**Background**

Protein crystallographers still set up many drops by hand, which wastes protein and lets drops dry. A start-up wants a benchtop robot that dispenses crystallization drops, and needs its first units in users' hands soon. Details will change after that. It is a premium product: dependable drops matter more than price.

**Goals**

- Seven aqueous channels, each delivering at least 90 µl per fill in steps of 5 nl or finer, and one oil channel of at least 1.5 ml.
- Each tip covers a field of at least 290 x 135 mm, and crosses its long side within 6 s.
- Hold together a sitting drop plate (99 x 142 x 14 mm), a 24-well plate (108 x 150 x 18), a microbatch plate (56 x 81 x 10) and five vials (22 across, 28 high): 0.5 kg in all.
- Enter microbatch wells 1.4 mm across at the floor.
- Keep the sitting drop plate's wells covered, except for the row being filled.
- Let users flush and refill every channel by hand.

**Constraints**

- Tips: a seven-bore microtip, 2.2 mm across and 0.94 at its end, and a 1 ml pipette tip for oil. Tubing is 1.6 mm with 1/4-28 fittings; hand syringes are Luer.
- Bench space 900 mm wide by 950 deep, including all motion but not rear plugs; height 550 mm.
- At most 28 kg without the controller, in units that one person can carry.
- The firm's separate controller has three 25-way outlets, each with four stepper drivers and five 5 V sensor inputs. Supply is 24 V, 70 W in total.
- Daily use in laboratories and cold rooms at 4 °C, among water and salt solutions.
- 30 robots a year.
- The maker is a small instrument firm with its own machining and assembly, and outside suppliers for sheet metal, plastics, moulding, printing, castings, finishing and electronics.

---

**What moves, the plates or the tips**

Three plates and a row of vials fill a table of about 334 x 235 mm. I can carry the tips over a fixed table or the table under fixed tips. A gantry saves width: a moving table sweeps 334 + 321 = 655 mm. But it drags eight liquid-filled tubes across the whole field. I move the table in X and Y and let two arms only rise and fall, so that the tubes flex by 52 mm at most.

The controller gives four drivers an outlet. X, Y and two arms use one outlet; eight metering drives use the other two. That makes three units: a loader and two towers behind it, joined only by tubes. Each can be carried alone.

**The loader**

Two 10 mm shafts run in Y and carry two cross shafts for X. Table and labware weigh about 24 N, with their centre nearer the rear, so the rear cross shaft takes about 14 N. Over 434 mm, FL³/48EI gives 0.24 mm of sag; an 8 mm shaft would give 0.58.

The Y shafts slide in fixed posts. The posts leave 171 mm between them, and the 19 mm blocks on the rear cross shaft use that as 151 mm of travel with 0.5 mm spare at each end. The price is overhang. At full forward travel the front shaft stands 175 mm ahead of the front posts' centres, and 10 N at its right end bends the Y shaft by roughly 0.4 mm.

X and Y use toothed belts on 12-tooth pulleys, 30 mm a turn, so 70 mm/s needs only 140 rpm. A 2 mm screw would need 2,100. I allow 25 N for friction and acceleration, 30 N at peak: 30 x 0.030 / 2π = 0.14 N m, against 0.26 N m of holding torque from a NEMA 17 motor. The belts are endless and clamped over seven teeth, so no cut end carries tension.

The X belt runs 59 mm below its cross shaft and would bow it. A 5 mm stainless strut between the motor's and idler's brackets takes that pull in compression.

Each arm rides on a preloaded 12 mm profile rail, lifted by a small linear stepper with a 2 mm lead. A slotted coupling with 0.3 mm of float keeps side load off the nut. Both tips travel from the table's surface to 52 mm above it; the vials in their rinse block reach 33 mm. The microtip's collet rests in its arm by weight, so it lifts if the tip touches a plate. That also absorbs the sag.

**Keeping drops wet**

A lid over the whole plate would have to be opened for every row. Instead a clear acrylic shield lies 2 mm above the sitting drop plate, with one slot. It slides on the table, but a pin under it enters a groove on the arm box and holds the slot under the microtip while the plate moves in Y. No motor is needed, and none is left. The pin's end passes at 101 mm above the bench, below the 107 mm tops of the tall posts. So the left rear post is only 57 mm high, and its shaft runs over a small ball bearing there.

The operator must first push the shield to its front stop. A magnet and a Hall sensor check this before X may go on to the guide.

**Two nanolitres a step**

Peristaltic pumps pulse and drift as their tubing wears, so I use gas-tight syringes. A 1.46 mm bore gives 1.67 mm², or 100 µl in 60 mm. In eighth steps a motor makes 1,600 a turn. On a 2 mm ball screw that is 800 per millimetre and 2.1 nl a step; on a 30 mm belt pulley it would be 31 nl.

I allow 25 N on a plunger and 35 N at peak. At 90 % efficiency the screw needs 25 x 2 / (2π x 0.9) = 9 mN m, and 12 at peak. Another 8 goes to drag, so 17 and 20. A NEMA 11 motor rated 95 mN m at 0.67 A holds about 57 at 0.4 A; I expect some 40 when running, still to be measured. With every syringe motor at 0.4 A, swapped cables overload nothing.

The plunger stands 34 mm beside its screw, so 25 N makes 850 N mm. Two bushings 35 mm long on 6 mm shafts carry it as about 24 N at each end, shared. A wave spring of 53 N holds the screw on its lower bearing even against 35 N of pull, so reversing adds no end float.

Each tower is a stack of three decks. Turned spigots set the bearing deck over the motor deck, and the guide shafts place the top plate. The outer plates only carry the stack, so their tolerances stay out of the drive.

Each aqueous channel has two hand valves and the oil channel one, fifteen in all, with Luer syringes on the upper row for flushing.

**Making thirty a year**

No hard tooling pays at this number, and the design must stay easy to change. Blocks, decks and arms are milled from 6061-T6; most sheet and thin plate pieces are laser-cut from 5052-H32 and, where they need it, drilled and tapped in jigs. Shafts are ground stock. Small round pieces are turned. Covers are vacuum-formed ABS with 3° of draft, because bent sheet would need welded corners. The rinse block is acetal and drops over its pins by a hole and a slot, so it still lifts off after shrinking in a cold room. Motors, bearings, rails, screws, valves and syringes are bought.

One interface board serves all three units; a coding switch tells the controller which unit it is in. X's leads run through a cable chain on the left. The shield sensor has a different plug from the switches, because its pin carries bare 5 V.

Assembly starts with dowelled posts on the base, then the rear cross shaft with its X drive, the Y shafts and the front cross shaft. The brace squares the frame last. Arm box, table and arms follow. Tower stacks are drawn together on the bench before they go between their plates. For service, the base's bottom plate and the towers' covers unscrew, and a syringe comes out with its clamp and adapter from the side.

**Against the brief**

- Volumes: met, 100 µl against 90 and 2 ml against 1.5, in 60 mm of stroke. Step: met as commanded, 2.1 nl against 5; delivered volume is to be tested.
- Field: met, 321 x 151 mm for each tip against 290 x 135. The last microbatch row lies exactly at the end of Y travel, with only the 0.5 mm of spare left for home and plate errors, and the oil tip stops 5 mm short of the centre of the sitting drop plate's first column.
- Crossing: 321 / 70 = 4.6 s against 6, met by the drive's set speed.
- Labware: all fits together. The 0.5 kg is in the shaft sums; height over the field is to be tested.
- Microbatch wells: to be tested. Play in collet and tip adds up to about 0.15 mm at the point, against 0.23 mm of room, before belt and plate errors. These have only 0.08 mm left, so they must be worked out before release, and the collet fitted closer if they need more.
- Covered wells: met. The first row is 115 mm ahead of the slot when the last is filled, and the wells are 17 mm across, so the shield needs 115 + 17/2 = 123.5 mm there. It reaches 125, because the acrylic runs 12 mm past its slider at the front. Cut level with the slider it would reach 113, and more than half of each well in the first row would then stand open.
- Hand flushing: met, by a Luer syringe on each of the eight upper valves.
- Bench: met, about 775 x 832 mm swept, of 900 x 950. Height: met, about 460 mm over the tubes, of 550.
- Mass: about 22 kg by estimate, in three units; to be weighed.
- Controller: met, four motors and at most five sensors an outlet, at 24 V. The 70 W is to be measured.
- Cold and wet use: to be tested. Shafts and screws have only their bearings' own seals. The ball bushings, ball screws and black screws are plain steel, which salt water rusts: where splashes or damp reach them, they must become stainless or get a guard.
- Thirty a year suits these processes. Cost: not costed. First units soon: not shown, as suppliers' lead times are still to be asked.

Other weak spots are my own choices. There are no encoders, so lost steps show only at a home switch. The arms have no brakes, and their motors' thrust at 25 mm/s needs a test. The left Y shaft's rear roller can't hold it down, so the other three bearings must. How far the frame's left front corner then sinks at full forward travel is still to be worked out, and may call for a hold-down at that roller.

design.py (build123d, millimetres) builds the pieces and their assembly, and ends with product, the parts list, where each made piece names the folder of its shop programs. Its other words: bodies: what moves as one, the first standing still; joins: how the copies of a body hold; joints: a tree, each at 0 in the pose drawn; stops: copies that meet at the end of a range; loops: pins that close a linkage; couples: gears, screws, belts and cables; cables: drawn only; order: each copy with the way it comes from, and how far; show: about six seconds of the product at work; yearly: how many are made in a year; spec: the ratings, loads, sizes and flows of such a product; drives: what moves each axis; tools: tool points with their payload. Part 1 of 4:

FILE: design.py
"""Protein crystallization robot: a plate loader with axes X, Y, Z and V, and two towers with eight syringe drives."""

import math
from collections import defaultdict
from functools import cache

from build123d import *


# ---------------------------------------------------------------- sizes

# Threads and holes
PITCH = {2: 0.4, 2.5: 0.45, 3: 0.5, 4: 0.7}
CLEARANCE = {2: 2.4, 2.5: 2.9, 3: 3.4, 4: 4.5}
CAP_HEAD = {2: 3.8, 2.5: 4.5, 3: 5.5, 4: 7}
COUNTERBORE = {2.5: 5.3, 3: 6, 4: 8}
COUNTERSINK = {2: 4.6, 2.5: 5.7, 3: 6.8, 4: 9.1}
DRILL_POINT = 118
LEAD_IN, CORNER_R = 0.3, 3.5
REAM_STOCK, REAM_ROOM = 0.2, 0.6  # a pilot hole is so much smaller and deeper
SLIP = 0.02  # a reamed seat over its shaft or bushing
PRESS = 0.03  # a reamed seat under a pressed pin
CUP_OVERSIZE = 0.03  # a drawn-cup bushing is so much larger than its H7 seat, from which it takes its size
DOWEL_SLOT = 1  # of two dowels, the second stands in a slot that is so much longer than wide
BOND = 0.03  # a reamed seat over a bushing that is held by retaining compound
RUN = 0.04  # play of a bought bushing or rotor

X_RANGE, Y_RANGE, Z_RANGE, V_RANGE = (-119, 202), (-151, 0), (-22, 30), (-33, 19)
SYRINGE_RANGE = (-5, 70)
OVERRUN = 1  # from the end of a range to its hard stop
OIL_LIFT = 60  # the large syringe stands so much higher than the others
SHIELD_RANGE = (-47, 104)  # it stands still while the table runs through its Y travel

# Base
FOOT_H = 4
BASE_W, BASE_D, BASE_T, BASE_EDGE = 490, 302, 23, 0.8
BASE_TOP = FOOT_H + BASE_T
POCKET_DEPTH, POCKET_R = 17, 9
POCKET_X = [(-195, -70), (-62, 62), (70, 195)]
POCKET_Y = (24, 296)
DUCT_Y, DUCT_END = (187, 208), -242
SOCKET_MOUTH, BOSS_D = 60, 7
GROMMETS, GROMMET_D, GROMMET_BORE = [(2, 275), (156, 225)], 12, 8
CHAIN_HOLE, CHAIN_HOLE_D = (-234.5, 202), 11
BASE_FEET = [(x, y) for x in (-234, 234) for y in (12, 290)]
BOTTOM_W, BOTTOM_Y, BOTTOM_T = 416, (8, 301), 1
BOTTOM_SCREWS = [(x, y) for x in (-201, 201) for y in (50, 286)] + [(x, y) for x in (-66, 66) for y in (15, 160)]
LOADER_BOARD = (132, 295)
ACCESS_D = 6.5  # for a driver to the screws of the Y belt's clamp

# Posts and Y frame
SIDE_X = 217
SHAFT_D = 10
Y_SHAFT_Z, X_SHAFT_Z = 90, 101
FRONT_SHAFT_Y, REAR_SHAFT_Y = -1, 199
POST_W, POST_D, POST_H, POST_EDGE = 22, 29, 80, 0.8
FRONT_POST_Y, REAR_POST_Y = 23.5, 223.5
POST_SCREW_Y, POST_SCREW_SUNK = 9, 11
DOWEL_D, DOWEL_L, DOWEL_IN = 4, 10, 4
POST_DOWELS = [(-7, -10), (7, 10)]  # they place a post and set its bore along the shaft
LM10_D, LM10_L = 19, 29
# The left rear post is low, and its shaft lies on a roller, so that the shield's pin passes over both.
LOW_POST_H = 57
Y_ROLLER_D, Y_ROLLER_W, Y_ROLLER_POCKET = 10, 4, (15, 10)  # bearing 623; length and depth of its pocket
Y_ROLLER_Z = Y_SHAFT_Z - (SHAFT_D + Y_ROLLER_D) / 2
BLOCK_W, BLOCK_D, BLOCK_TOP = 19, 19, 108
CORNER_BOTTOM, MIDDLE_BOTTOM = 83, 73
BLOCK_FACE = SIDE_X - BLOCK_W / 2
BRACKET_Z, BRACKET_DY = 80, 4
Y_SHAFT_L, X_SHAFT_L = 400, 2 * SIDE_X + BLOCK_W
BRACE_L, BRACE_W, BRACE_T, BRACE_END_T, BRACE_END_L, BRACE_ANGLE = 490, 18, 6, 3, 36, -24
BRACE_Y = (FRONT_SHAFT_Y + REAR_SHAFT_Y) / 2
BRACE_SCREW = (5.5, (SHAFT_D + BLOCK_D) / 4)  # from the middle of a block, in its wall beside the cross shaft
BRACE_SCREWS = [(side * (SIDE_X + BRACE_SCREW[0]), y + side * BRACE_SCREW[1]) for side, y in ((-1, REAR_SHAFT_Y), (1, FRONT_SHAFT_Y))]

# Motors: NEMA 17, NEMA 8 and NEMA 11 faces
MOTOR_W, MOTOR_L, MOTOR_HOLES, MOTOR_PILOT, MOTOR_SHAFT_D, MOTOR_SHAFT_L = 42, 34, 31, 22, 5, 20
MOTOR_SCREWS = [(x * MOTOR_HOLES / 2, y * MOTOR_HOLES / 2) for x in (-1, 1) for y in (-1, 1)]
LINEAR_W, LINEAR_L, LINEAR_PILOT = 20, 33, 15
LINEAR_SCREWS = [(x, y) for x in (-8, 8) for y in (-8, 8)]
SMALL_MOTOR_W, SMALL_MOTOR_L, SMALL_MOTOR_HOLES, SMALL_MOTOR_TAPPED = 28, 45, 23, 4.5  # the syringes' motors, with the pilot and shaft of a NEMA 17
SMALL_MOTOR_SCREWS = [(x * SMALL_MOTOR_HOLES / 2, y * SMALL_MOTOR_HOLES / 2) for x in (-1, 1) for y in (-1, 1)]

# Belts: endless T2.5, 6 wide, on pulleys of 12 teeth
TEETH, TOOTH_PITCH, PULLEY_D, FLANGE_D, PULLEY_MID = 12, 2.5, 9, 13, 11
BELT_W, BELT_T, X_BELT_L, Y_BELT_L = 6, 0.6, 780, 500  # width, thickness of the back, stock lengths
BELT_R = PULLEY_D / 2 + BELT_T
IDLER_L, IDLER_BRACKET_TOP = 10, 88
Y_BELT_Z, Y_IDLER_Y = MIDDLE_BOTTOM - BELT_R, 27
X_BELT_Z, X_IDLER_X = 42, 199
Y_MOTOR_Y = Y_IDLER_Y + (Y_BELT_L - TEETH * TOOTH_PITCH) / 2
X_MOTOR_X = X_IDLER_X - (X_BELT_L - TEETH * TOOTH_PITCH) / 2
WINDOW_W, WINDOW_H = 10.1, 21
YOKE_W, YOKE_H, YOKE_BACK, YOKE_Y, YOKE_POCKET_R = 16, 14, 7, (-14, 5), 3.2  # y from the idler's axis
YOKE_SCREWS = (-3.5, 3.5)
CLAMP_SCREWS, BELT_CLAMP_L, BELT_CLAMP_T, CHANNEL_W, CHANNEL_DEPTH = 13, 19, 4, 8.5, 0.5
CLAMPED_TEETH, TOOTH_GROOVE, TOOTH_GROOVE_DEPTH = 7, (8, 1.7), 0.7
BRACKET_T, BRACKET_BOTTOM, BRACKET_HOLE_D, LUG_T, LUG_H = 4, 83, 10, 8, 8
BRACKET_REACH, X_MOTOR_SLACK = 22.5, 2
# A strut from the motor's bracket to the idler's takes the X belt's pull, so that the cross shaft stays straight
STRUT_D, STRUT_L, STRUT_Z, STRUT_IN = 5, 350, 61, 8
STRUT_LUG_L, STRUT_LUG_Y, STRUT_LUG_BOTTOM = 16, (-13, 3.5), 56
STRUT_LUG_SCREWS = [(4, -8.5), (12, -8.5)]
Y_PLATE_SLOTS, Y_PLATE_SLACK, Y_PLATE_TONGUE = (-5, 5), 5, (11, 20)
SHELF_T, SHELF_FLANGE_T, SHELF_FLANGE_H = 6, 3, 12

# Home switches: a pressed pin breaks the beam of a slotted switch
SWITCH_EAR, SWITCH_EAR_T, SWITCH_BEAM = 7.5, 2.5, 11
FLAG_D, FLAG_IN = 3, 8
X_SWITCH = (-176, 213, BRACKET_BOTTOM + BRACKET_T)
Y_SWITCH = (SIDE_X - POST_W / 2, 217, 50)
X_FLAG = (X_SWITCH[1] - REAR_SHAFT_Y, X_SWITCH[2] + SWITCH_BEAM - X_SHAFT_Z)  # from the rear shaft's axis
Y_FLAG = (Y_SWITCH[0] - SWITCH_BEAM, Y_SWITCH[2])

# Cable chain
CHAIN_X, LINK_PITCH, LINK_W, LINK_H, LINK_TURN = -237, 15, 14, 11, 36
CHAIN_START_Y, CHAIN_RUN = 201, 7
CHAIN_RISE = sum(LINK_PITCH * math.sin(math.radians(k * LINK_TURN)) for k in range(1, 5))
CHAIN_SCREW_Y = CHAIN_START_Y - LINK_PITCH / 2

# Table
TABLE_X, TABLE_Y, TABLE_Z, TABLE_T = (-213, 121), (2, 237), 112, 5
TABLE_TOP = TABLE_Z + TABLE_T
CARRIAGE_X, CARRIAGE_L, CARRIAGE_Y, CARRIAGE_H = -25, 54, (-10.5, 21), 22.5
CARRIAGE_LUG_W, CARRIAGE_LUG_Y = 14, -18.5
CARRIAGE_SCREWS = [(-18, 16), (18, 16), (0, -14)]
BELT_ARM_W, BELT_ARM_REAR, BELT_ARM_SUNK = BELT_CLAMP_L, 18, 4
BELT_ARM_SCREWS = [(-4, 14), (4, 14)]
# A millimetre past the left end of the travel, the belt arm meets the motor's bracket.
BELT_ARM_X = X_MOTOR_X + BRACKET_REACH + OVERRUN - X_RANGE[0] - CARRIAGE_X + BELT_ARM_W / 2
# A millimetre past the right end, it meets the idler's bracket. On either stop, carriage and fork still clear the posts
IDLER_WALL = X_IDLER_X - X_RANGE[1] - OVERRUN - CARRIAGE_X - BELT_ARM_X - BELT_ARM_W / 2
KH10_D, KH10_L = 17, 26
FORK_X, FORK_L, FORK_Y, FORK_H = -70, 29, (-4, 17), 21
FORK_SCREWS = [(-10, 12), (10, 12)]
ROLLER_D, ROLLER_W, SHIM_T = 7, 3, 0.5
KNOB_ROW_Y, KNOB_ROW_X, KNOB_PITCH = 38, -157, 21.5
TABLE_HOLES = [(KNOB_ROW_X + k * KNOB_PITCH, KNOB_ROW_Y) for k in range(11)] + [(x, 84) for x in (-183, -108, -61)] + [(x, 171) for x in (46, 80, 112)]
CLAMPS = [(0, 88, 0), (4, 80, 0), (8, 89, -4), (10, 95, 0)]  # the hole of each knob, the y of the clamp's nose, and its swivel
CLAMP_W, CLAMP_L, CLAMP_T, CLAMP_NOSE = 25, 86, 6, 9
CLAMP_SLOT, RECESS_W, RECESS_DEPTH = (-24, -72), 13, 1.5
KNOB_D, KNOB_T, KNOB_THREAD = 32, 4, 7.5
FENCE_W, FENCE_H, FENCE_SUNK = 7, 7, 3
FENCE_Y = TABLE_Y[1] - FENCE_W
FENCE_SCREWS = (-190, -43, 104)

# Evaporation shield: it rides on a low-profile guide of size 17, on the track that is also the plates' side fence
TRACK_W, TRACK_H, TRACK_Y = 8, 11, (-2, FENCE_Y)
TRACK_SCREWS = (30, 85, 140, 195)
CHANNEL_RAIL_W, CHANNEL_RAIL_T, CHANNEL_RAIL_BACK, CHANNEL_RAIL_WALL, CHANNEL_RAIL_LIP = 17, 5.5, 2, 1.6, 1
RUNNER_L, RUNNER_W, RUNNER_H, RUNNER_HOLES = 20, 9.6, 6, 14
THUMB_Y, THUMB_Z, THUMB_L = (55, 113), TABLE_Z + CHANNEL_RAIL_W / 2, 10
RUNNER_Y = (THUMB_Y[0] + RUNNER_HOLES / 2, THUMB_Y[1] - RUNNER_HOLES / 2)
# The heads of the rail's first and last screws stop the runners
END_SCREWS_Y = [y + end + side * (RUNNER_L + CAP_HEAD[3]) / 2 for y, end, side in zip(RUNNER_Y, SHIELD_RANGE, (-1, 1))]
MIDDLE_SCREWS_Y = [END_SCREWS_Y[0] + k * (END_SCREWS_Y[1] - END_SCREWS_Y[0]) / 3 for k in (1, 2)]
SLIDER_W, SLIDER_L, SLIDER_Z, SLIDER_H, SLIDER_LEG, SLIDER_FLANGE = 11, 278, 115, 18, 7, 3.5
SLIDER_X = TABLE_X[0] - RUNNER_H - SLIDER_LEG + SLIDER_W / 2
SLIDER_HOLES_X = -1  # of the pin and the cap's screws, from the slider's middle
CAP_T, CAP_SCREWS = 3, (19, 233)
SHIELD_W, SHIELD_T, SHIELD_SLOT_Y, SHIELD_SLOT, SHIELD_PORT_D = 118, 2, 113, (86, 4), 17
SHIELD_LIP = 12  # it runs so far ahead of its slider, to cover the first row of wells while the last is filled
SHIELD_PIN_Y, SHIELD_PIN_D, SHIELD_PIN_L, SHIELD_PIN_IN, SHIELD_PIN_SCREWS = 275, 3, 28, 14, (4, 10)
SHIELD_GUIDE_X, SHIELD_GUIDE_T, SHIELD_GUIDE_H, SHIELD_GUIDE_Z = -118, 18, 20, 85.5
GROOVE_W, GROOVE_DEPTH, GROOVE_FLARE, SHIELD_GUIDE_SCREW = 3.6, 6, (12, 4), 6.5
SHIELD_GUIDE_DOWEL = 12.5
# A magnet in the slider crosses a Hall sensor in the brace only while the shield stands at its front stop
SENSOR_D, SENSOR_L, SENSOR_SUNK, SENSOR_ON_BRACE = 4, 20, 0.5, -175
SENSOR = Vector(0, BRACE_Y, BLOCK_TOP + BRACE_END_T - SENSOR_SUNK - SENSOR_L) + Vector(SENSOR_ON_BRACE, 0).rotate(Axis.Z, BRACE_ANGLE)
MAGNET_D, MAGNET_T, MAGNET = 4, 3, ((SLIDER_LEG - SLIDER_W) / 2, SENSOR.Y - SHIELD_RANGE[0], 0)

# Labware: each plate has a datum of its own, the fence behind it and the track or two pins at one side
STUD_D, STUD_H, STUD_SQUEEZE, STUD_HOLE = 4, 5.5, 0.5, 3  # rubber studs push it there, and give by twice a plate's tolerance
STUD_OFF = STUD_D / 2 - STUD_SQUEEZE
WHITE_PLATE = (TABLE_X[0] + TRACK_W, 99, 142, 14)  # left edge, width, length, height
WELL_PLATE, BATCH_PLATE = (WHITE_PLATE[0] + WHITE_PLATE[1] + 2 * STUD_OFF, 108, 150, 18), (16, 56, 81, 10)
WELL_PITCH, WHITE_WELLS_X = 23, -4  # the white plate's wells lie left of its middle
WELL_PLATE_R, WELL_PLATE_RIBS = 4, 13
SKIRT_T, SKIRT_H = 1.2, 3.5
RINSE_X, RINSE_Y, RINSE_W, RINSE_L, RINSE_H = 84, 94, 37, 135, 11
RINSE_GROOVE_Z, RINSE_GROOVE_W, RINSE_GROOVE_DEPTH = 4.5, 2, 1
# Pins in the table stand in the rinse block and on the right of two plates; a stud faces each across the plate
LOCATOR_L, LOCATOR_PLAY = 8, 0.05
RINSE_PINS = [(14, 30), (14, 108)]
PINNED_PLATES = [(WELL_PLATE, (125, 210)), (BATCH_PLATE, (160, 220))]
LOCATORS = [(RINSE_X + x, RINSE_Y + y) for x, y in RINSE_PINS]
LOCATORS += [(plate[0] + plate[1] + DOWEL_D / 2, y) for plate, rows in PINNED_PLATES for y in rows]
STUDS = [(plate[0] - STUD_OFF, y) for plate, rows in PINNED_PLATES for y in rows]
STUDS += [(BATCH_PLATE[0] + BATCH_PLATE[1] / 2, FENCE_Y - BATCH_PLATE[2] - STUD_OFF)]
VIAL_D, VIAL_H, VIAL_SUNK = 22, 28, 6
VIALS = [(24, 17 + 26 * k) for k in range(5)]
SAMPLE_TUBES = [(6, 14 + 9 * k) for k in range(12)]  # for 0.2 ml tubes, at the pitch of a microplate

# Arm box and arms
BOX_X, BOX_Y = 2, 239
BOX_W, BOX_D, BOX_H, BOX_ROOM, BOX_WALL = 74, 59, 99, 48, 3.5
BOX_LEDGE = 2  # in each cheek: the reference edge of a rail's block
LID_T, BACK_T = 5, 2
CHEEK_X = (BOX_W + BOX_ROOM) / 4
BOX_SCREWS_Y, BOX_DOWEL_Y, LID_SCREWS_Y, BACK_SCREWS_Z = (11, 49), 30, (8, 41), (20, 65)
LID_DOWEL_Y, LID_DOWEL_L, LID_DOWEL_PROUD = 20, 8, 2
ARM_DX, LEAD_Y, RAIL_Y = 11, 14, 41
ARM_W, ARM_H, ARM_REACH, ARM_TAIL, NOSE_H, NOSE_BORE, NOSE_WALL, NOSE_FLAT = 16, 16, 187, 45, 10, 11, 3.5, 0.4
Z_ARM_Z, V_ARM_Z = 171, 187
ARMS = [("Z", -1, Z_ARM_Z, Z_RANGE), ("V", 1, V_ARM_Z, V_RANGE)]
RAIL_W, RAIL_T, RAIL_L, RAIL_PITCH = 12, 8, 137, 25  # MGN12
GUIDE_Z, GUIDE_W, GUIDE_H, GUIDE_L, GUIDE_END = 82, 27, 13, 32, 6.5
RAIL_HOLES, RAIL_SUNK = [-ARM_H / 2 - k * RAIL_PITCH for k in range(5)], 4.5  # from the rail's top end
# A block on each rail's lowest hole meets the lid while the rail still fills its guide
RAIL_STOP_T, RAIL_STOP_W, RAIL_STOP_LIP = 6, 16, 1
RAIL_STOP_REACH = [BASE_TOP + BOX_H - (z + ARM_H + RAIL_HOLES[-1] + travel[1] + OVERRUN) for _, _, z, travel in ARMS]
GUIDE_SCREW_SUNK = 4
GUIDE_SCREWS = [(y, z) for y in (-10, 10) for z in (-10, 10)]
LEAD_D, LEAD_L, LEAD, LEAD_STUD = 3.5, 105, 2, 5
COUPLING_D, COUPLING_L, COUPLING_PIN_D, COUPLING_PIN_Z = 8, 14, 3, 7
COUPLING_IN, COUPLING_FLOAT = 10, 0.3  # it floats in the arm each way, along its cross pin and across it
# Each screw's end clears its switch 2 before the top of the travel
ARM_SWITCH_Z = {side: z + travel[1] - COUPLING_L - LEAD_L - 2 - BASE_TOP for _, side, z, travel in ARMS}
BUSH_D, BUSH_PROUD, BUSH_FLANGE_D, BUSH_FLANGE_T, PILOT_RECESS = 9, 1.5, 12, 1.2, 2.8
COLLAR_D, COLLAR_T, RING_RECESS_D, RING_RECESS = 18, 6, 10, 0.8
MICROTIP_D, OIL_TIP_D, OIL_TIP_BORE = 2.2, 8.5, 7
TIP_SEAL_BORE, TIP_SEAL_CORD, TIP_GROOVE = 5, 1.2, (-5, -3.4)  # squeezed by a sixth; the tip pulls off with about 12 N
RING_BORE, RING_CORD = 2, 2.5  # O-rings, stretched by a tenth: they grip the microtip and set its height, and seal nothing
WIRE_D, EYE_R, LOOP_TOE, LOOP_BEND_R, LOOP_LEAN, LOOP_STEM, LOOP_R, LOOP_RING = 1.2, 2.2, 5, 2.4, 80, 74, 10, 300
SLEEVE_D = 6.5  # round the microtip's seven tails
CLIP_X, CLIP_REACH, CLIP_W, CLIP_T = -3.5, 8.5, 8, 1  # a P-clip holds it to the Z arm's tail

# Towers: each has its origin under the middle of its front
TOWERS = {"left": (-111, 430, 0), "right": (276, 430, -4)}
COVER_W, COVER_BOTTOM, COVER_TOP, COVER_D, COVER_R = 266, 2, 313, 40, 9
SEAM = 0.5
WALL, DRAFT = 2.5, 3
FRAME_Y, PLATE_T, FRONT_PLATE_W, FRONT_PLATE_TOP = (COVER_D, 152), 4, 252, 309
COLUMN_REAR = FRAME_Y[1] + PLATE_T
BAR_L, BAR_H, BAR_T = 202, 26, 6
STANDOFF_L, STANDOFF_FLATS, STANDOFF_STUD, STANDOFF_TAPPED = 10, 7, 6, 7
STEP_Z, STEP_D, STEP_R = 236, FRAME_Y[0] - PLATE_T - STANDOFF_L - BAR_T - WALL, 5
HOUSING_TOP, HOUSING_REAR, HOUSING_R = 170, 184, 10
HOOD_W, HOOD_TOP, HOOD_Y, HOOD_R = 188, 314, (140, COLUMN_REAR + STANDOFF_L + WALL), 8
HOOD_SCREWS = [(0, 200), (0, 280)]
TOWER_FOOT_H, FLOOR_T, FLOOR_W = 6, 6, 244
# Two toes of the floor plate carry the front feet forward, into notches in the cover's underside
TOE_W, TOE_Y, TOE_ROOM = 24, 10, 1
TOE_X, TOE_NOTCH_DEPTH = (FLOOR_W - TOE_W) / 2, COVER_D - TOE_Y + TOE_ROOM
TOWER_FEET = [(x, y) for x in (-TOE_X, TOE_X) for y in (21, 139)]
COLUMN_W, TONGUE_W, ARCH_H = 172, 104, 90
AIR_INLET_X, AIR_INLET = 75, (36, 70, 8)  # width, length and corner radius
FRONT_WINDOW_Z, FRONT_WINDOW = 58, (190, 64, 10)
MOTOR_DECK_WINDOW, BEARING_DECK_WINDOW = (40, 68, 8), (26, 68, 8)
TOP_RECESS_W, TOP_RECESS_DEPTH, TOP_CORNER_R = 18, 2.5, 0.5
MOTOR_DECK, BEARING_DECK, TOP_DECK = (104, 6), (154, 12), (300, 10)  # underside and thickness
DECK_SCREW_X = 78
DECK_SCREWS_Z = [z + t / 2 for z, t in ((TOWER_FOOT_H, FLOOR_T), MOTOR_DECK, BEARING_DECK, TOP_DECK)]
LEDGE_W, LEDGE_H, LEDGE_SCREW_X, LEDGE_Y = 9, 12, 40, 5.5
TOWER_BOARD_Y, BOARD_SPACER = 178, 4
SOCKET_WINDOW = (62, 32, 29)  # width, height and centre height

# Syringe drives: x counts outward from the middle of the tower
DRIVE_Y = (66, 126)
SYRINGE_X = COLUMN_W / 2
BALL_SCREW_X, BALL_SCREW_D, BALL_SCREW_LEAD, JOURNAL_D = 52, 8, 2, 6
GUIDE_X, GUIDE_DY, GUIDE_D, GUIDE_SUNK = 64, 15, 6, 6
LM6_D, LM6_L = 12, 35  # the long pattern
BEARING_D, BEARING_W, BEARING_SHOULDER = 19, 6, 15
WAVE_D, WAVE_BORE, WAVE_FREE, WAVE_FITTED = 18.8, 15.8, 3, 1.6
BALL_NUT_D, BALL_NUT_L, BALL_NUT_HOLES, BALL_NUT_FLANGE = 14, 16, 21, 4
# Spigots on two spacers set the bearing deck over the motor deck; four pillars draw the top plate down onto the wave springs
TIE_D, TIE_SPIGOT_D, TIE_SPIGOT_L, TIE_PLAY, TIE_ROOM = 12, 8, 2.5, 0.04, 0.5
TIE_SCREW_L, TIE_STUD_L, TIE_STUD_IN = 70, 12, 5.5
LOCATING_TIES, FREE_TIES = [(x, sum(DRIVE_Y) / 2) for x in (-BALL_SCREW_X, BALL_SCREW_X)], [(0, 52), (0, 140)]
TIES = LOCATING_TIES + FREE_TIES
DECK_SPACER_L, PILLAR_L = BEARING_DECK[0] - sum(MOTOR_DECK), TOP_DECK[0] - sum(BEARING_DECK)
UPPER_BEARING_Z = TOP_DECK[0] - WAVE_FITTED
SMALL_BORE, LARGE_BORE, SMALL_VOLUME, LARGE_VOLUME = 1.46, 6.5, 100, 2000  # ul on a scale of 60; the glass is bored on for the drive's 75
SLED_Z, SLED_H, SLED_X, SLED_W, SLED_STEP = 179, 36, (37, 78, 84), 46, 16
FLAG_Y, FLAG_Z, SYRINGE_SWITCH_X = 16, 3, 29
STOP_PIN_Y, TOP_PIN_L, HOME_PIN_L = 15, 20, 12
# Two pins in the carriage meet the top plate while the plunger is 1 short of the glass's end
TOP_PIN_IN = SLED_Z + SLED_H + TOP_PIN_L + SYRINGE_RANGE[1] + OVERRUN - TOP_DECK[0]
# Past its home switch the carriage meets two pins in the bearing deck, with the nut's screws clear of the bearing
HOME_PIN_IN = sum(BEARING_DECK) + HOME_PIN_L - (SLED_Z + SYRINGE_RANGE[0] - OVERRUN)
BUTTON_CLAMP_W, BUTTON_CLAMP_H, BUTTON_CLAMP_SCREW, BUTTON_D, BUTTON_T = 16, 18, 7, 8, 4
BUTTON_CLAMP_SUNK = 3.5
BUTTON_Z = SLED_Z + SLED_STEP + BUTTON_CLAMP_H - BUTTON_T - 1
BARREL_Z, BARREL_D, BARREL_L, HUB_L, PLUNGER_L = 292, 9, 88, 10, 100
ADAPTER_W, ADAPTER_T, ADAPTER_H, ADAPTER_SCREW_Y = 26, 9, 20, 8.5
LINER_D, NOTCH_D = 11, 10.7  # a rubber sleeve between glass and notch, its wall squeezed by 15 %
UNION_Z, UNION_L = 398, 20
BELLOWS_Z = 113

# Valves: ports 1/4-28, flat bottom
VALVE_D, VALVE_L, VALVE_PITCH = 34, 20, 58
UPPER_ROW, LOWER_ROW = (-93, STEP_D, 273), (-67, 0, 207)  # first valve's x, the cover's face, height
VALVE_SCREWS = [(-10, 8), (10, -8)]
PORT_D, PORT_PITCH, PORT_FLOOR, PORT_DEPTH = 6.35, 0.907, 10, 7
FITTING_L, LUER_L, LUER_D, LUER_TAPER, LUER_IN = 19, 20, 4.3, 0.06, 7
SPACER_D = 10
LONG_SPACER = FRAME_Y[0] - PLATE_T - LOWER_ROW[1] - WALL - BAR_T
HOLDER_T, HOLDER_H, HOLDER_REACH, HOLDER_TAIL, HOLDER_D, HOLDER_BORE = 4.5, 22, 54, 14, 16, 7
TUBE_D = 1.6
TICK_W, TICK_DEPTH, TICK_L = 0.3, 0.2, (0.25, 0.45)  # short and long ticks, as parts of the barrel's diameter

# Interface board: its origin is the middle of the edge with the D socket
BOARD_W, BOARD_D, BOARD_T = 96, 56, 1.6
BOARD_HOLES = [(x, y) for x in (-42, 42) for y in (-16, -50)]
D_SOCKET_LOCKS = [(x, -9.1) for x in (-23.5, 23.5)]  # D-sub, shell size B
BOSS_H = 2.5
MOTOR_PLUGS, SENSOR_PLUG = [(x, -BOARD_D) for x in (-28, -14, 14, 28)], (0, -BOARD_D)
SWITCH_PLUGS = [(side * BOARD_W / 2, y) for side in (-1, 1) for y in (-27, -39)[::-side]]  # round the board, in the order of a tower's drives

UP, DOWN, LEFT, RIGHT, FRONT, REAR = (0, 0, 1), (0, 0, -1), (-1, 0, 0), (1, 0, 0), (0, -1, 0), (0, 1, 0)
CUT = Mode.SUBTRACT

# ---------------------------------------------------------------- features

def facing(point, way, across=None):
    """A place at point, with its z along way."""
    return Plane(origin=point, x_dir=across or (REAR if abs(way[0]) > 0.5 else RIGHT), z_dir=way).location


def against(way):
    return tuple(-v for v in way)


def half_section(profile):
    """The face to revolve about z, from (radius, z) corners."""
    return Face(Wire.make_polygon([(r, 0, z) for r, z in profile]))


def block(x, y, z, mode=Mode.ADD):
    with Locations((sum(x) / 2, sum(y) / 2, sum(z) / 2)):
        Box(abs(x[1] - x[0]), abs(y[1] - y[0]), abs(z[1] - z[0]), mode=mode)


def rods(points, way, d, length, mode=Mode.ADD):
    with Locations(*[facing(p, way) for p in points]):
        Cylinder(d / 2, length, align=(Align.CENTER, Align.CENTER, Align.MIN), mode=mode)


def rod(d, z0, z1, mode=Mode.ADD):
    rods([(0, 0, z0)], UP, d, z1 - z0, mode)


def area(x, y, mode=Mode.ADD):
    with Locations((sum(x) / 2, sum(y) / 2)):
        Rectangle(abs(x[1] - x[0]), abs(y[1] - y[0]), mode=mode)


def corners(sketch, *points):
    return [sketch.vertices().sort_by_distance((*p, sketch.vertices()[0].Z))[0] for p in points]


def both(size):
    return -size / 2, size / 2


def point_length(d):
    return d / 2 / math.tan(math.radians(DRILL_POINT / 2))


def sink(points, way, wall):
    """Cuts a hole at each point; wall lists (radius, depth) from the mouth to the bottom."""
    tool = Solid.revolve(half_section([(0, 0), *wall] + ([(0, wall[-1][1])] if wall[-1][0] else [])), 360, Axis.Z)
    with Locations(*[facing(p, way) for p in points]):
        add(tool, mode=CUT)


def drill(points, way, d, depth, blind=False):
    sink(points, way, [(d / 2, 0), (d / 2, depth)] + [(0, depth + point_length(d))] * blind)


def tap(points, way, d, depth, blind=True):
    core, drilled = d - PITCH[d], depth + 2 * PITCH[d]
    sink(points, way, [(d / 2, 0), (d / 2, depth)] + [(core / 2, depth), (core / 2, drilled), (0, drilled + point_length(core))] * blind)


def ream(points, way, d, depth, blind=False):
    pilot, drilled = round(d - REAM_STOCK, 1), depth + REAM_ROOM
    bottom = [(pilot / 2, depth), (pilot / 2, drilled), (0, drilled + point_length(pilot))]
    sink(points, way, [(d / 2 + LEAD_IN, 0), (d / 2, LEAD_IN), (d / 2, depth)] + bottom * blind)


def counterbore(points, way, size, sunk, depth):
    outer, d = COUNTERBORE[size], CLEARANCE[size]
    sink(points, way, [(outer / 2, 0), (outer / 2, sunk), (d / 2, sunk), (d / 2, depth)])


def countersink(points, way, size, depth):
    outer, d = COUNTERSINK[size], CLEARANCE[size]
    sink(points, way, [(outer / 2, 0), (d / 2, (outer - d) / 2), (d / 2, depth)])


def seat(points, way, outer, sunk, d, depth):
    """A bored bearing seat, with a through hole that clears the inner ring."""
    sink(points, way, [(outer / 2 + LEAD_IN, 0), (outer / 2, LEAD_IN), (outer / 2, sunk), (d / 2, sunk), (d / 2, depth)])


def recess(points, way, d, depth):
    sink(points, way, [(d / 2, 0), (d / 2, depth)])


def lead_in(points, way, d, depth=LEAD_IN):
    """The chamfer at the mouth of a hole that is made already."""
    sink(points, way, [(d / 2 + depth, 0), (d / 2, depth)])


def dowel_seats(points, way, depth):
    """For two dowels that stand apart along x: a reamed hole and a slot, so that their pitch needn't agree."""
    ream(points[:1], way, DOWEL_D + SLIP, depth, blind=True)
    with BuildSketch(Plane(facing(points[1], way))) as slot:
        SlotCenterToCenter(DOWEL_SLOT, DOWEL_D + SLIP)
    extrude(slot.sketch, amount=depth, dir=way, mode=CUT)


def flutes(d, z0, z1, count, width):
    with BuildSketch(Plane.XY.offset(z0)) as grooves:
        with PolarLocations(d / 2, count):
            Circle(width / 2)
    extrude(grooves.sketch, amount=z1 - z0, mode=CUT)


def turned(profile):
    with BuildPart() as piece:
        revolve(half_section(profile), Axis.Z)
    return piece.part


def sleeve(d, bore, z0, z1, edge=LEAD_IN):
    return turned([(bore / 2, z0), (d / 2 - edge, z0), (d / 2, z0 + edge), (d / 2, z1 - edge), (d / 2 - edge, z1), (bore / 2, z1)])


# ---------------------------------------------------------------- plate loader: base and posts

POSTS = [(x, y) for y in (FRONT_POST_Y, REAR_POST_Y) for x in (-SIDE_X, SIDE_X)]
POST_SCREWS = [(x, y + dy) for x, y in POSTS for dy in (-POST_SCREW_Y, POST_SCREW_Y)]
POST_PINS = [(x + dx, y + dy) for x, y in POSTS for dx, dy in POST_DOWELS]
BOX_SCREWS = [(BOX_X + dx, BOX_Y + y) for dx in (-CHEEK_X, CHEEK_X) for y in BOX_SCREWS_Y]
BOX_DOWELS = [(BOX_X + dx, BOX_Y + BOX_DOWEL_Y) for dx in (-CHEEK_X, CHEEK_X)]
LOADER_BOARD_HOLES = [(LOADER_BOARD[0] + x, LOADER_BOARD[1] + y) for x, y in BOARD_HOLES]


@cache
def make_base():
    with BuildPart() as base:
        block(both(BASE_W), (0, BASE_D), (0, BASE_T))
        chamfer(base.edges().filter_by(Axis.Z), BASE_EDGE)
        chamfer(base.edges().group_by(Axis.Z)[-1], BASE_EDGE)
        # Pockets for the looms and the board, a duct to the cable chain, and a mouth for the D socket
        with BuildSketch() as pockets:
            for x in POCKET_X:
                area(x, POCKET_Y)
            area((DUCT_END, POCKET_X[2][0]), DUCT_Y)
            fillet([v for v in pockets.vertices() if abs(v.X) >= POCKET_X[2][1] or v.Y in POCKET_Y], POCKET_R)
            area((LOADER_BOARD[0] - SOCKET_MOUTH / 2, LOADER_BOARD[0] + SOCKET_MOUTH / 2), (POCKET_Y[1], BASE_D))
        extrude(amount=POCKET_DEPTH, mode=CUT)
        chamfer(base.edges().filter_by(Axis.Z).sort_by_distance((LOADER_BOARD[0], BASE_D + SOCKET_MOUTH, 0))[:2], BASE_EDGE)
        rods([(x, y, POCKET_DEPTH) for x, y in LOADER_BOARD_HOLES], DOWN, BOSS_D, BOSS_H)
        tap([(x, y, POCKET_DEPTH - BOSS_H) for x, y in LOADER_BOARD_HOLES], UP, 3, 5.5)
        tap([(x, y, 0) for x, y in BOTTOM_SCREWS], UP, 3, 6)
        counterbore([(x, y, 0) for x, y in POST_SCREWS], UP, 4, POST_SCREW_SUNK, BASE_T)
        deck = BASE_T - POCKET_DEPTH
        drill([(x, y, BASE_T) for x, y in BOX_SCREWS], DOWN, CLEARANCE[4], deck)
        drill([(x, y, BASE_T) for x, y in GROMMETS], DOWN, GROMMET_D, deck)
        drill([(*CHAIN_HOLE, BASE_T)], DOWN, CHAIN_HOLE_D, deck)
        lead_in([(*CHAIN_HOLE, BASE_T)], DOWN, CHAIN_HOLE_D)
        tap([(CHAIN_X, CHAIN_SCREW_Y, BASE_T)], DOWN, 3, deck, blind=False)
        drill([(SIDE_X + x, REAR_SHAFT_Y, BASE_T) for x in both(CLAMP_SCREWS)], DOWN, ACCESS_D, BASE_T)
        ream([(x, y, BASE_T) for x, y in POST_PINS], DOWN, DOWEL_D - PRESS, DOWEL_IN, blind=True)
        ream([(x, y, BASE_T) for x, y in BOX_DOWELS], DOWN, DOWEL_D - PRESS, deck)
    return base.part


@cache
def make_bottom_plate():
    with BuildPart() as plate:
        with BuildSketch() as outline:
            area(both(BOTTOM_W), BOTTOM_Y)
            area((DUCT_END - 2, 0), (DUCT_Y[0] - 4, DUCT_Y[1] + 2))
            area([LOADER_BOARD[0] + x for x in both(SOCKET_MOUTH)], (LOADER_BOARD[1] - 1, BASE_D), CUT)  # for the plug's hood
            fillet(outline.vertices(), 3)
        extrude(amount=BOTTOM_T)
        drill([(x, y, BOTTOM_T) for x, y in BOTTOM_SCREWS], DOWN, CLEARANCE[3], BOTTOM_T)
    return plate.part


def belt_window(width, radius, depth):
    with BuildSketch(Plane.XZ.offset(-POST_D / 2)) as window:
        with Locations((0, Y_BELT_Z - BASE_TOP)):
            RectangleRounded(width, WINDOW_H, radius)
    extrude(window.sketch, amount=depth, mode=CUT)


def post_foot(post, height):
    block(both(POST_W), both(POST_D), (0, height))
    chamfer(post.edges().filter_by(Axis.Y, reverse=True), POST_EDGE)
    tap([(0, y, 0) for y in (-POST_SCREW_Y, POST_SCREW_Y)], UP, 4, 9.5)
    ream([(x, y, 0) for x, y in POST_DOWELS], UP, DOWEL_D + SLIP, DOWEL_L - DOWEL_IN + 1, blind=True)


def post_body(post):
    """What the three tall posts share: the foot, the seat of an LM10UU bushing, and its set screw."""
    post_foot(post, POST_H)
    bore_z = Y_SHAFT_Z - BASE_TOP
    ream([(0, -POST_D / 2, bore_z)], REAR, LM10_D + SLIP, POST_D)
    tap([(0, 0, POST_H)], DOWN, 3, POST_H - bore_z - LM10_D / 2 + 0.5, blind=False)


@cache
def make_roller_post():
    length, depth = Y_ROLLER_POCKET
    with BuildPart() as post:
        post_foot(post, LOW_POST_H)
        with BuildSketch(Plane.XY.offset(LOW_POST_H)):
            SlotOverall(length, Y_ROLLER_W + 2 * SHIM_T + 0.1, rotation=90)
        extrude(amount=-depth, mode=CUT)
        ream([(-POST_W / 2, 0, Y_ROLLER_Z - BASE_TOP)], RIGHT, 3 - PRESS, POST_W)
    return post.part


@cache
def make_plain_post():
    with BuildPart() as post:
        post_body(post)
    return post.part


@cache
def make_idler_post():
    wall = Y_IDLER_Y + YOKE_Y[0] - FRONT_POST_Y + POST_D / 2
    with BuildPart() as post:
        post_body(post)
        belt_window(YOKE_W + 0.2, YOKE_POCKET_R, POST_D - wall)
        countersink([(0, -POST_D / 2, Y_BELT_Z - BASE_TOP + z) for z in YOKE_SCREWS], REAR, 2.5, wall)
        for side in (-1, 1):  # the idler's pin is pressed in and out through these
            drill([(side * POST_W / 2, Y_IDLER_Y - FRONT_POST_Y, Y_BELT_Z - BASE_TOP)], (-side, 0, 0), CLEARANCE[3], (POST_W - YOKE_W) / 2)
    return post.part


@cache
def make_idler_yoke():
    """About the idler's axis; two screws through the post's front draw it onto the floor of its pocket."""
    with BuildPart() as yoke:
        block(both(YOKE_W), YOKE_Y, both(YOKE_H))
        block(both(WINDOW_W), (YOKE_Y[0] + YOKE_BACK, YOKE_Y[1]), both(YOKE_H), CUT)
        ream([(-YOKE_W / 2, 0, 0)], RIGHT, 3 - PRESS, YOKE_W)
        tap([(0, YOKE_Y[0], z) for z in YOKE_SCREWS], REAR, 2.5, YOKE_BACK, blind=False)
    return yoke.part


@cache
def make_motor_post():
    with BuildPart() as post:
        post_body(post)
        belt_window(WINDOW_W, 4.5, POST_D)
        tap([(-POST_W / 2, 0, Y_BELT_Z - BASE_TOP + z) for z in Y_PLATE_SLOTS], RIGHT, 3, POST_W / 2 - 3, blind=False)
        tap([(-POST_W / 2, Y_SWITCH[1] + SWITCH_EAR - REAR_POST_Y, Y_SWITCH[2] - BASE_TOP)], RIGHT, 3, 6.5)
    return post.part


@cache
def make_y_motor_plate():
    reach = REAR_POST_Y - Y_MOTOR_Y
    with BuildPart() as plate:
        with BuildSketch() as outline:
            Rectangle(MOTOR_W + 2, MOTOR_W + 2)
            area((reach - Y_PLATE_TONGUE[0], 0), both(Y_PLATE_TONGUE[1]))
            fillet(outline.vertices(), 3)
            Circle(MOTOR_PILOT / 2 + 0.15, mode=CUT)
            # The slots tension the belt.
            with Locations(*[(reach, z) for z in Y_PLATE_SLOTS]):
                SlotCenterToCenter(Y_PLATE_SLACK, CLEARANCE[3], mode=CUT)
        extrude(amount=BRACKET_T)
        drill([(x, y, BRACKET_T) for x, y in MOTOR_SCREWS], DOWN, CLEARANCE[3], BRACKET_T)
    return plate.part


# ---------------------------------------------------------------- plate loader: Y frame

def shaft_profile(d, length):
    return [(0, 0), (d / 2 - 0.5, 0), (d / 2, 0.5), (d / 2, length - 0.5), (d / 2 - 0.5, length), (0, length)]


@cache
def make_y_shaft():
    return turned(shaft_profile(SHAFT_D, Y_SHAFT_L))


@cache
def make_x_shaft():
    return turned(shaft_profile(SHAFT_D, X_SHAFT_L))


@cache
def make_belt_strut():
    return turned(shaft_profile(STRUT_D, STRUT_L))


def block_body(bottom, outer, braced):
    """A block that joins two shafts, about the Y shaft's axis; outer is the side of that shaft's set screw."""
    top, upper = BLOCK_TOP - Y_SHAFT_Z, X_SHAFT_Z - Y_SHAFT_Z
    block(both(BLOCK_W), both(BLOCK_D), (bottom - Y_SHAFT_Z, top))
    ream([(0, -BLOCK_D / 2, 0)], REAR, SHAFT_D + SLIP, BLOCK_D)
    ream([(-outer * BLOCK_W / 2, 0, upper)], (outer, 0, 0), SHAFT_D + SLIP, BLOCK_W)
    tap([(0, -BLOCK_D / 2, upper)], REAR, 3, (BLOCK_D - SHAFT_D) / 2 + 0.5, blind=False)
    tap([(outer * BLOCK_W / 2, 0, 0)], (-outer, 0, 0), 3, (BLOCK_W - SHAFT_D) / 2 + 0.5, blind=False)
    if braced:
        tap([(outer * BRACE_SCREW[0], outer * BRACE_SCREW[1], top)], DOWN, 2.5, 8)
    if bottom == MIDDLE_BOTTOM:
        drill([(-outer * BLOCK_W / 2, y, BRACKET_Z - Y_SHAFT_Z) for y in (-BRACKET_DY, BRACKET_DY)], (outer, 0, 0), CLEARANCE[3], BLOCK_W)


@cache
def make_left_corner_block():
    with BuildPart() as piece:
        block_body(CORNER_BOTTOM, -1, braced=False)
    return piece.part


@cache
def make_right_corner_block():
    with BuildPart() as piece:
        block_body(CORNER_BOTTOM, 1, braced=True)
    return piece.part


@cache
def make_left_middle_block():
    with BuildPart() as piece:
        block_body(MIDDLE_BOTTOM, -1, braced=True)
    return piece.part


@cache
def make_right_middle_block():
    with BuildPart() as piece:
        block_body(MIDDLE_BOTTOM, 1, braced=False)
        tap([(x, 0, MIDDLE_BOTTOM - Y_SHAFT_Z) for x in both(CLAMP_SCREWS)], UP, 3, 7)
    return piece.part


@cache
def make_brace():
    """Its top lies at z = 0; the thin ends lie on the blocks and pass over the cross shafts."""
    with BuildPart() as brace:
        with BuildSketch(Plane.XY.offset(-BRACE_END_T)):
            RectangleRounded(BRACE_L, BRACE_W, 2)
        extrude(amount=BRACE_END_T)
        block(both(BRACE_L - 2 * BRACE_END_L), both(BRACE_W), (-BRACE_T, -BRACE_END_T))
        countersink([Vector(x, y - BRACE_Y).rotate(Axis.Z, -BRACE_ANGLE) for x, y in BRACE_SCREWS], DOWN, 2.5, BRACE_END_T)
        ream([(SENSOR_ON_BRACE, 0, 0)], DOWN, SENSOR_D + BOND, BRACE_T)
    return brace.part


@cache
def make_x_motor_bracket():
    """About the motor's axis; the motor hangs under it by its rear cap, shaft down."""
    face = -BLOCK_FACE - X_MOTOR_X
    with BuildPart() as bracket:
        with BuildSketch() as outline:
            area((-BRACKET_REACH, BRACKET_REACH), both(MOTOR_W))
            area((face, 0), both(BLOCK_D))
            area((BRACKET_REACH, BRACKET_REACH + STRUT_LUG_L), (-MOTOR_W / 2, STRUT_LUG_Y[1]))  # for the strut's lug
            fillet(corners(outline, (BRACKET_REACH, STRUT_LUG_Y[1])), 1.6)
            fillet([v for v in outline.vertices() if v.X > face + 1 and (v.X < 0 or abs(v.Y) == MOTOR_W / 2)], CORNER_R)
            # Slots that tension the belt
            with Locations(*MOTOR_SCREWS):
                SlotCenterToCenter(X_MOTOR_SLACK, CLEARANCE[3], mode=CUT)
        extrude(amount=BRACKET_T)
        block((face, face + LUG_T), both(BLOCK_D), (-LUG_H, 0))
        drill([(0, 0, BRACKET_T)], DOWN, BRACKET_HOLE_D, BRACKET_T)
        drill([(BRACKET_REACH + x, y, BRACKET_T) for x, y in STRUT_LUG_SCREWS], DOWN, CLEARANCE[3], BRACKET_T)
        tap([(X_SWITCH[0] - SWITCH_EAR - X_MOTOR_X, X_FLAG[0], BRACKET_T)], DOWN, 3, BRACKET_T, blind=False)
        tap([(face, y, BRACKET_Z - BRACKET_BOTTOM) for y in (-BRACKET_DY, BRACKET_DY)], RIGHT, 3, LUG_T, blind=False)
    return bracket.part

@cache
def make_strut_lug():
    """Hangs under the motor's bracket; the strut's end bears on the floor of its hole."""
    with BuildPart() as lug:
        block((0, STRUT_LUG_L), STRUT_LUG_Y, (STRUT_LUG_BOTTOM - BRACKET_BOTTOM, 0))
        ream([(STRUT_LUG_L, 0, STRUT_Z - BRACKET_BOTTOM)], LEFT, STRUT_D + SLIP, STRUT_IN, blind=True)
        tap([(x, y, 0) for x, y in STRUT_LUG_SCREWS], DOWN, 3, 7.5)
    return lug.part


@cache
def make_x_idler_bracket():
    """About the idler's axis, with the idler under its foot. It carries the flag of the Y switch."""
    face, foot = BLOCK_FACE - X_IDLER_X, X_BELT_Z + IDLER_L / 2
    with BuildPart() as bracket:
        block((-IDLER_WALL, face), both(BLOCK_D), (0, IDLER_BRACKET_TOP - foot))
        tap([(0, 0, 0)], UP, 3, 7)
        tap([(face, y, BRACKET_Z - foot) for y in (-BRACKET_DY, BRACKET_DY)], LEFT, 3, 7)
        ream([(Y_FLAG[0] - X_IDLER_X, BLOCK_D / 2, Y_FLAG[1] - foot)], FRONT, FLAG_D - PRESS, FLAG_IN, blind=True)
        ream([(-IDLER_WALL, 0, STRUT_Z - foot)], RIGHT, STRUT_D + SLIP, IDLER_WALL + face)
        tap([(0, -BLOCK_D / 2, STRUT_Z - foot)], REAR, 3, (BLOCK_D - STRUT_D) / 2 + 0.5, blind=False)
    return bracket.part


@cache
def make_belt_clamp():
    with BuildPart() as clamp:
        block(both(BLOCK_W), both(BELT_CLAMP_L), (0, BELT_CLAMP_T))
        block(both(CHANNEL_W), both(BELT_CLAMP_L), (0, CHANNEL_DEPTH), CUT)
        # The channel pinches the back of the endless belt, whose teeth lie in these grooves to their full height.
        with BuildSketch():
            with GridLocations(1, TOOTH_PITCH, 1, CLAMPED_TEETH):
                SlotOverall(*TOOTH_GROOVE)
        extrude(amount=CHANNEL_DEPTH + TOOTH_GROOVE_DEPTH, mode=CUT)
        drill([(x, 0, 0) for x in both(CLAMP_SCREWS)], UP, CLEARANCE[3], BELT_CLAMP_T)
    return clamp.part


@cache
def make_chain_shelf():
    """Its origin lies on the middle block's outer face, at the height of the shelf."""
    screws_z = BRACKET_Z - BASE_TOP - CHAIN_RISE
    with BuildPart() as shelf:
        block((CHAIN_X - LINK_W / 2 + SIDE_X + BLOCK_W / 2, 0), both(BLOCK_D), (-SHELF_T, 0))
        block((-SHELF_FLANGE_T, 0), both(BLOCK_D), (0, SHELF_FLANGE_H))
        countersink([(-SHELF_FLANGE_T, y, screws_z) for y in (-BRACKET_DY, BRACKET_DY)], RIGHT, 3, SHELF_FLANGE_T)
        tap([(CHAIN_X + SIDE_X + BLOCK_W / 2, CHAIN_SCREW_Y - REAR_SHAFT_Y, 0)], DOWN, 3, SHELF_T, blind=False)
    return shelf.part


# ---------------------------------------------------------------- plate loader: table

@cache
def make_carriage():
    """About the rear shaft's axis, with a lug in front for the table's third screw and the X switch's flag on the left."""
    half, top, (front, rear) = CARRIAGE_L / 2, TABLE_Z - X_SHAFT_Z, CARRIAGE_Y
    with BuildPart() as carriage:
        with BuildSketch(Plane.XY.offset(top - CARRIAGE_H)) as outline:
            area((-half, half), CARRIAGE_Y)
            area(both(CARRIAGE_LUG_W), (CARRIAGE_LUG_Y, front))
            fillet(corners(outline, *[(x, y) for x in both(CARRIAGE_LUG_W) for y in (front, CARRIAGE_LUG_Y)], (-half, rear), (half, rear)), CORNER_R)
        extrude(amount=CARRIAGE_H)
        ream([(-half, 0, 0)], RIGHT, KH10_D, CARRIAGE_L)  # 17 H7, for two KH1026
        ream([(-half, *X_FLAG)], RIGHT, FLAG_D - PRESS, FLAG_IN, blind=True)
        tap([(x, y, top) for x, y in CARRIAGE_SCREWS], DOWN, 3, 6)
        counterbore([(BELT_ARM_X + x, y, top) for x, y in BELT_ARM_SCREWS], DOWN, 3, BELT_ARM_SUNK, CARRIAGE_H)
    return carriage.part


@cache
def make_belt_arm():
    """Hangs under the carriage; its origin lies at the height of the belt, under the rear shaft."""
    top = TABLE_Z - CARRIAGE_H - X_BELT_Z
    with BuildPart() as arm:
        block(both(BELT_ARM_W), (BELT_R, BELT_ARM_REAR), (-BLOCK_W / 2, top))
        tap([(x, y, top) for x, y in BELT_ARM_SCREWS], DOWN, 3, 7.5)
        tap([(0, BELT_R, z) for z in both(CLAMP_SCREWS)], REAR, 3, 7)
    return arm.part


@cache
def make_fork():
    """About the front shaft's axis: a roller on the upper tine bears on the shaft, and the lower tine keeps the table down."""
    top, reach = TABLE_Z - X_SHAFT_Z, SHAFT_D / 2
    with BuildPart() as fork:
        block(both(FORK_L), FORK_Y, (top - FORK_H, top))
        block(both(FORK_L), (FORK_Y[0], reach + 1), (-reach - 0.2, reach + 0.5), CUT)
        block(both(FORK_L), (FORK_Y[0], ROLLER_W / 2 + SHIM_T), (0, top), CUT)
        tap([(0, ROLLER_W / 2 + SHIM_T, reach + ROLLER_D / 2)], REAR, 3, 7.5)
        tap([(x, y, top) for x, y in FORK_SCREWS], DOWN, 3, 6)
    return fork.part


TABLE_SCREWS = [(CARRIAGE_X + x, REAR_SHAFT_Y + y) for x, y in CARRIAGE_SCREWS] + [(FORK_X + x, FRONT_SHAFT_Y + y) for x, y in FORK_SCREWS]
TRACK_X = TABLE_X[0] + TRACK_W / 2


@cache
def make_table():
    with BuildPart() as table:
        with BuildSketch() as outline:
            area(TABLE_X, TABLE_Y)
            fillet(outline.vertices(), 1)
        extrude(amount=TABLE_T)
        tap([(x, y, TABLE_T) for x, y in TABLE_HOLES], DOWN, 4, TABLE_T, blind=False)
        tap([(x, FENCE_Y + FENCE_W / 2, TABLE_T) for x in FENCE_SCREWS], DOWN, 2.5, TABLE_T, blind=False)
        ream([(x, y, TABLE_T) for x, y in LOCATORS], DOWN, DOWEL_D - PRESS, TABLE_T)
        drill([(x, y, TABLE_T) for x, y in STUDS], DOWN, STUD_HOLE, TABLE_T)
        countersink([(x, y, TABLE_T) for x, y in TABLE_SCREWS], DOWN, 3, TABLE_T)
        countersink([(TRACK_X, y, 0) for y in TRACK_SCREWS], UP, 3, TABLE_T)
    return table.part


@cache
def make_rear_fence():
    with BuildPart() as fence:
        block(TABLE_X, both(FENCE_W), (0, FENCE_H))
        counterbore([(x, 0, FENCE_H) for x in FENCE_SCREWS], DOWN, 2.5, FENCE_SUNK, FENCE_H)
    return fence.part


@cache
def make_plate_clamp():
    """Its origin lies under the middle of the nose, which pushes a plate against the rear fence."""
    first, last = CLAMP_SLOT
    with BuildPart() as clamp:
        with BuildSketch() as outline:
            area(both(CLAMP_W), (-CLAMP_L, 0))
            fillet(outline.vertices(), 1)
        extrude(amount=CLAMP_NOSE)
        with BuildSketch(Plane.XY.offset(CLAMP_T)):
            with Locations((0, first)):
                Circle(KNOB_D / 2 + 1)
            area(both(KNOB_D + 2), (-CLAMP_L, first))
        extrude(amount=CLAMP_NOSE - CLAMP_T, mode=CUT)
        for width, floor in ((RECESS_W, CLAMP_T - RECESS_DEPTH), (CLEARANCE[4], 0)):
            with BuildSketch(Plane.XY.offset(floor)):
                with Locations((0, (first + last) / 2)):
                    SlotCenterToCenter(first - last, width, rotation=90)
            extrude(amount=CLAMP_T - floor, mode=CUT)
    return clamp.part


# Turned outlines run from the end that is cut first to the end that is parted off.
KNOB = [(0, -9.5), (1.5, -9.5), (2, -9), (2, 0), (6, 0), (6, 3), (KNOB_D / 2 - 0.4, 3), (KNOB_D / 2, 3.4), (KNOB_D / 2, 2.6 + KNOB_T), (KNOB_D / 2 - 0.4, 3 + KNOB_T), (0, 3 + KNOB_T)]


@cache
def make_clamp_knob():
    return turned(KNOB)


@cache
def make_shield_track():
    """Lies along y, with the shield's rail on its outer face and the plates against its inner one."""
    with BuildPart() as track:
        block(both(TRACK_W), TRACK_Y, (0, TRACK_H))
        tap([(-TRACK_W / 2, y, THUMB_Z - TABLE_TOP) for y in END_SCREWS_Y + MIDDLE_SCREWS_Y], RIGHT, 3, TRACK_W, blind=False)
        tap([(0, y, 0) for y in TRACK_SCREWS], UP, 3, 8)
    return track.part


@cache
def make_shield_slider():
    """An angle over the rail. It hangs on the thumb screws by two open slots, and lifts off when they are eased."""
    with BuildPart() as slider:
        block(both(SLIDER_W), (0, SLIDER_L), (0, SLIDER_H))
        block((SLIDER_LEG - SLIDER_W / 2, SLIDER_W / 2), (0, SLIDER_L), (0, SLIDER_H - SLIDER_FLANGE), CUT)
        with BuildSketch(Plane.YZ):
            with Locations(*[(y, 0) for y in THUMB_Y]):
                SlotOverall(2 * (THUMB_Z - SLIDER_Z) + 3, CLEARANCE[3], rotation=90)
        extrude(amount=SLIDER_W, both=True, mode=CUT)
        ream([(SLIDER_HOLES_X, SHIELD_PIN_Y, 0)], UP, SHIELD_PIN_D + SLIP, SHIELD_PIN_IN, blind=True)
        ream([MAGNET], UP, MAGNET_D + BOND, MAGNET_T, blind=True)
        tap([(-SLIDER_W / 2, SHIELD_PIN_Y, z) for z in SHIELD_PIN_SCREWS], RIGHT, 3, SLIDER_W / 2 + SLIDER_HOLES_X - 0.5, blind=False)
        tap([(SLIDER_HOLES_X, y, SLIDER_H) for y in CAP_SCREWS], DOWN, 3, 6)
    return slider.part


@cache
def make_shield():
    """Its slot lies over a row of wells, and widens to the rear over each."""
    slot = (WHITE_PLATE[0] + WHITE_PLATE[1] / 2 + WHITE_WELLS_X - SLIDER_X, SHIELD_SLOT_Y)
    with BuildPart() as shield:
        with BuildSketch() as outline:
            area((-SLIDER_W / 2, SHIELD_W - SLIDER_W / 2), (-SHIELD_LIP, SLIDER_L))
            fillet(outline.vertices(), 1.5)
        extrude(amount=SHIELD_T)
        with BuildSketch(Plane(origin=slot)):
            with GridLocations(WELL_PITCH, 1, 4, 1):
                Circle(SHIELD_PORT_D / 2)
            area(both(SHIELD_W), (-SHIELD_PORT_D, 0), CUT)
            SlotCenterToCenter(*SHIELD_SLOT)
        extrude(amount=SHIELD_T, mode=CUT)
        drill([(SLIDER_HOLES_X, y, SHIELD_T) for y in CAP_SCREWS], DOWN, CLEARANCE[3], SHIELD_T)
    return shield.part


@cache
def make_shield_cap():
    with BuildPart() as cap:
        with BuildSketch() as outline:
            area(both(SLIDER_W), (0, SLIDER_L))
            fillet(outline.vertices(), 1)
        extrude(amount=CAP_T)
        countersink([(SLIDER_HOLES_X, y, CAP_T) for y in CAP_SCREWS], DOWN, 3, CAP_T)
    return cap.part


@cache
def make_shield_guide():
    """Dowelled and screwed to the arm box's front. Its groove takes the shield's pin, and keeps the shield's slot under the microtip while Y moves."""
    left, y, (run, flare) = SHIELD_GUIDE_X - BOX_X, SHIELD_PIN_Y + SHIELD_RANGE[0] - BOX_Y, GROOVE_FLARE
    with BuildPart() as guide:
        block((left, BOX_W / 2), (-SHIELD_GUIDE_T, 0), (0, SHIELD_GUIDE_H))
        with BuildSketch(Plane.XY.offset(SHIELD_GUIDE_H)):
            wall = [(left, GROOVE_W / 2 + flare), (left + run, GROOVE_W / 2), (BOX_W / 2, GROOVE_W / 2)]
            Polygon(*[(x, y - half) for x, half in wall], *[(x, y + half) for x, half in reversed(wall)], align=None)
        extrude(amount=-GROOVE_DEPTH, mode=CUT)
        counterbore([(x, -SHIELD_GUIDE_T, SHIELD_GUIDE_SCREW) for x in (-CHEEK_X, CHEEK_X)], REAR, 3, GUIDE_SCREW_SUNK, SHIELD_GUIDE_T)
        dowel_seats([(x, 0, SHIELD_GUIDE_DOWEL) for x in (-CHEEK_X, CHEEK_X)], FRONT, DOWEL_IN + 0.5)
    return guide.part


@cache
def make_rinse_block():
    (hole, slot), d, depth = RINSE_PINS, DOWEL_D + 2 * LOCATOR_PLAY, LOCATOR_L - TABLE_T + 1
    with BuildPart() as rinse:
        block((0, RINSE_W), (0, RINSE_L), (0, RINSE_H))
        rods([(x, y, RINSE_H) for x, y in VIALS], DOWN, VIAL_D + 0.4, VIAL_SUNK, CUT)
        block((0, RINSE_W), (0, RINSE_GROOVE_DEPTH), [RINSE_GROOVE_Z + z for z in both(RINSE_GROOVE_W)], CUT)
        drill([(x, y, RINSE_H) for x, y in SAMPLE_TUBES], DOWN, 5.5, 7, blind=True)
        # A hole and a slot take the table's pins, so that the block still lifts off when it has shrunk in a cold room
        ream([(*hole, 0)], UP, d, depth, blind=True)
        with BuildSketch():
            with Locations(slot):
                SlotCenterToCenter(DOWEL_SLOT, d, rotation=90)
        extrude(amount=depth, mode=CUT)
    return rinse.part
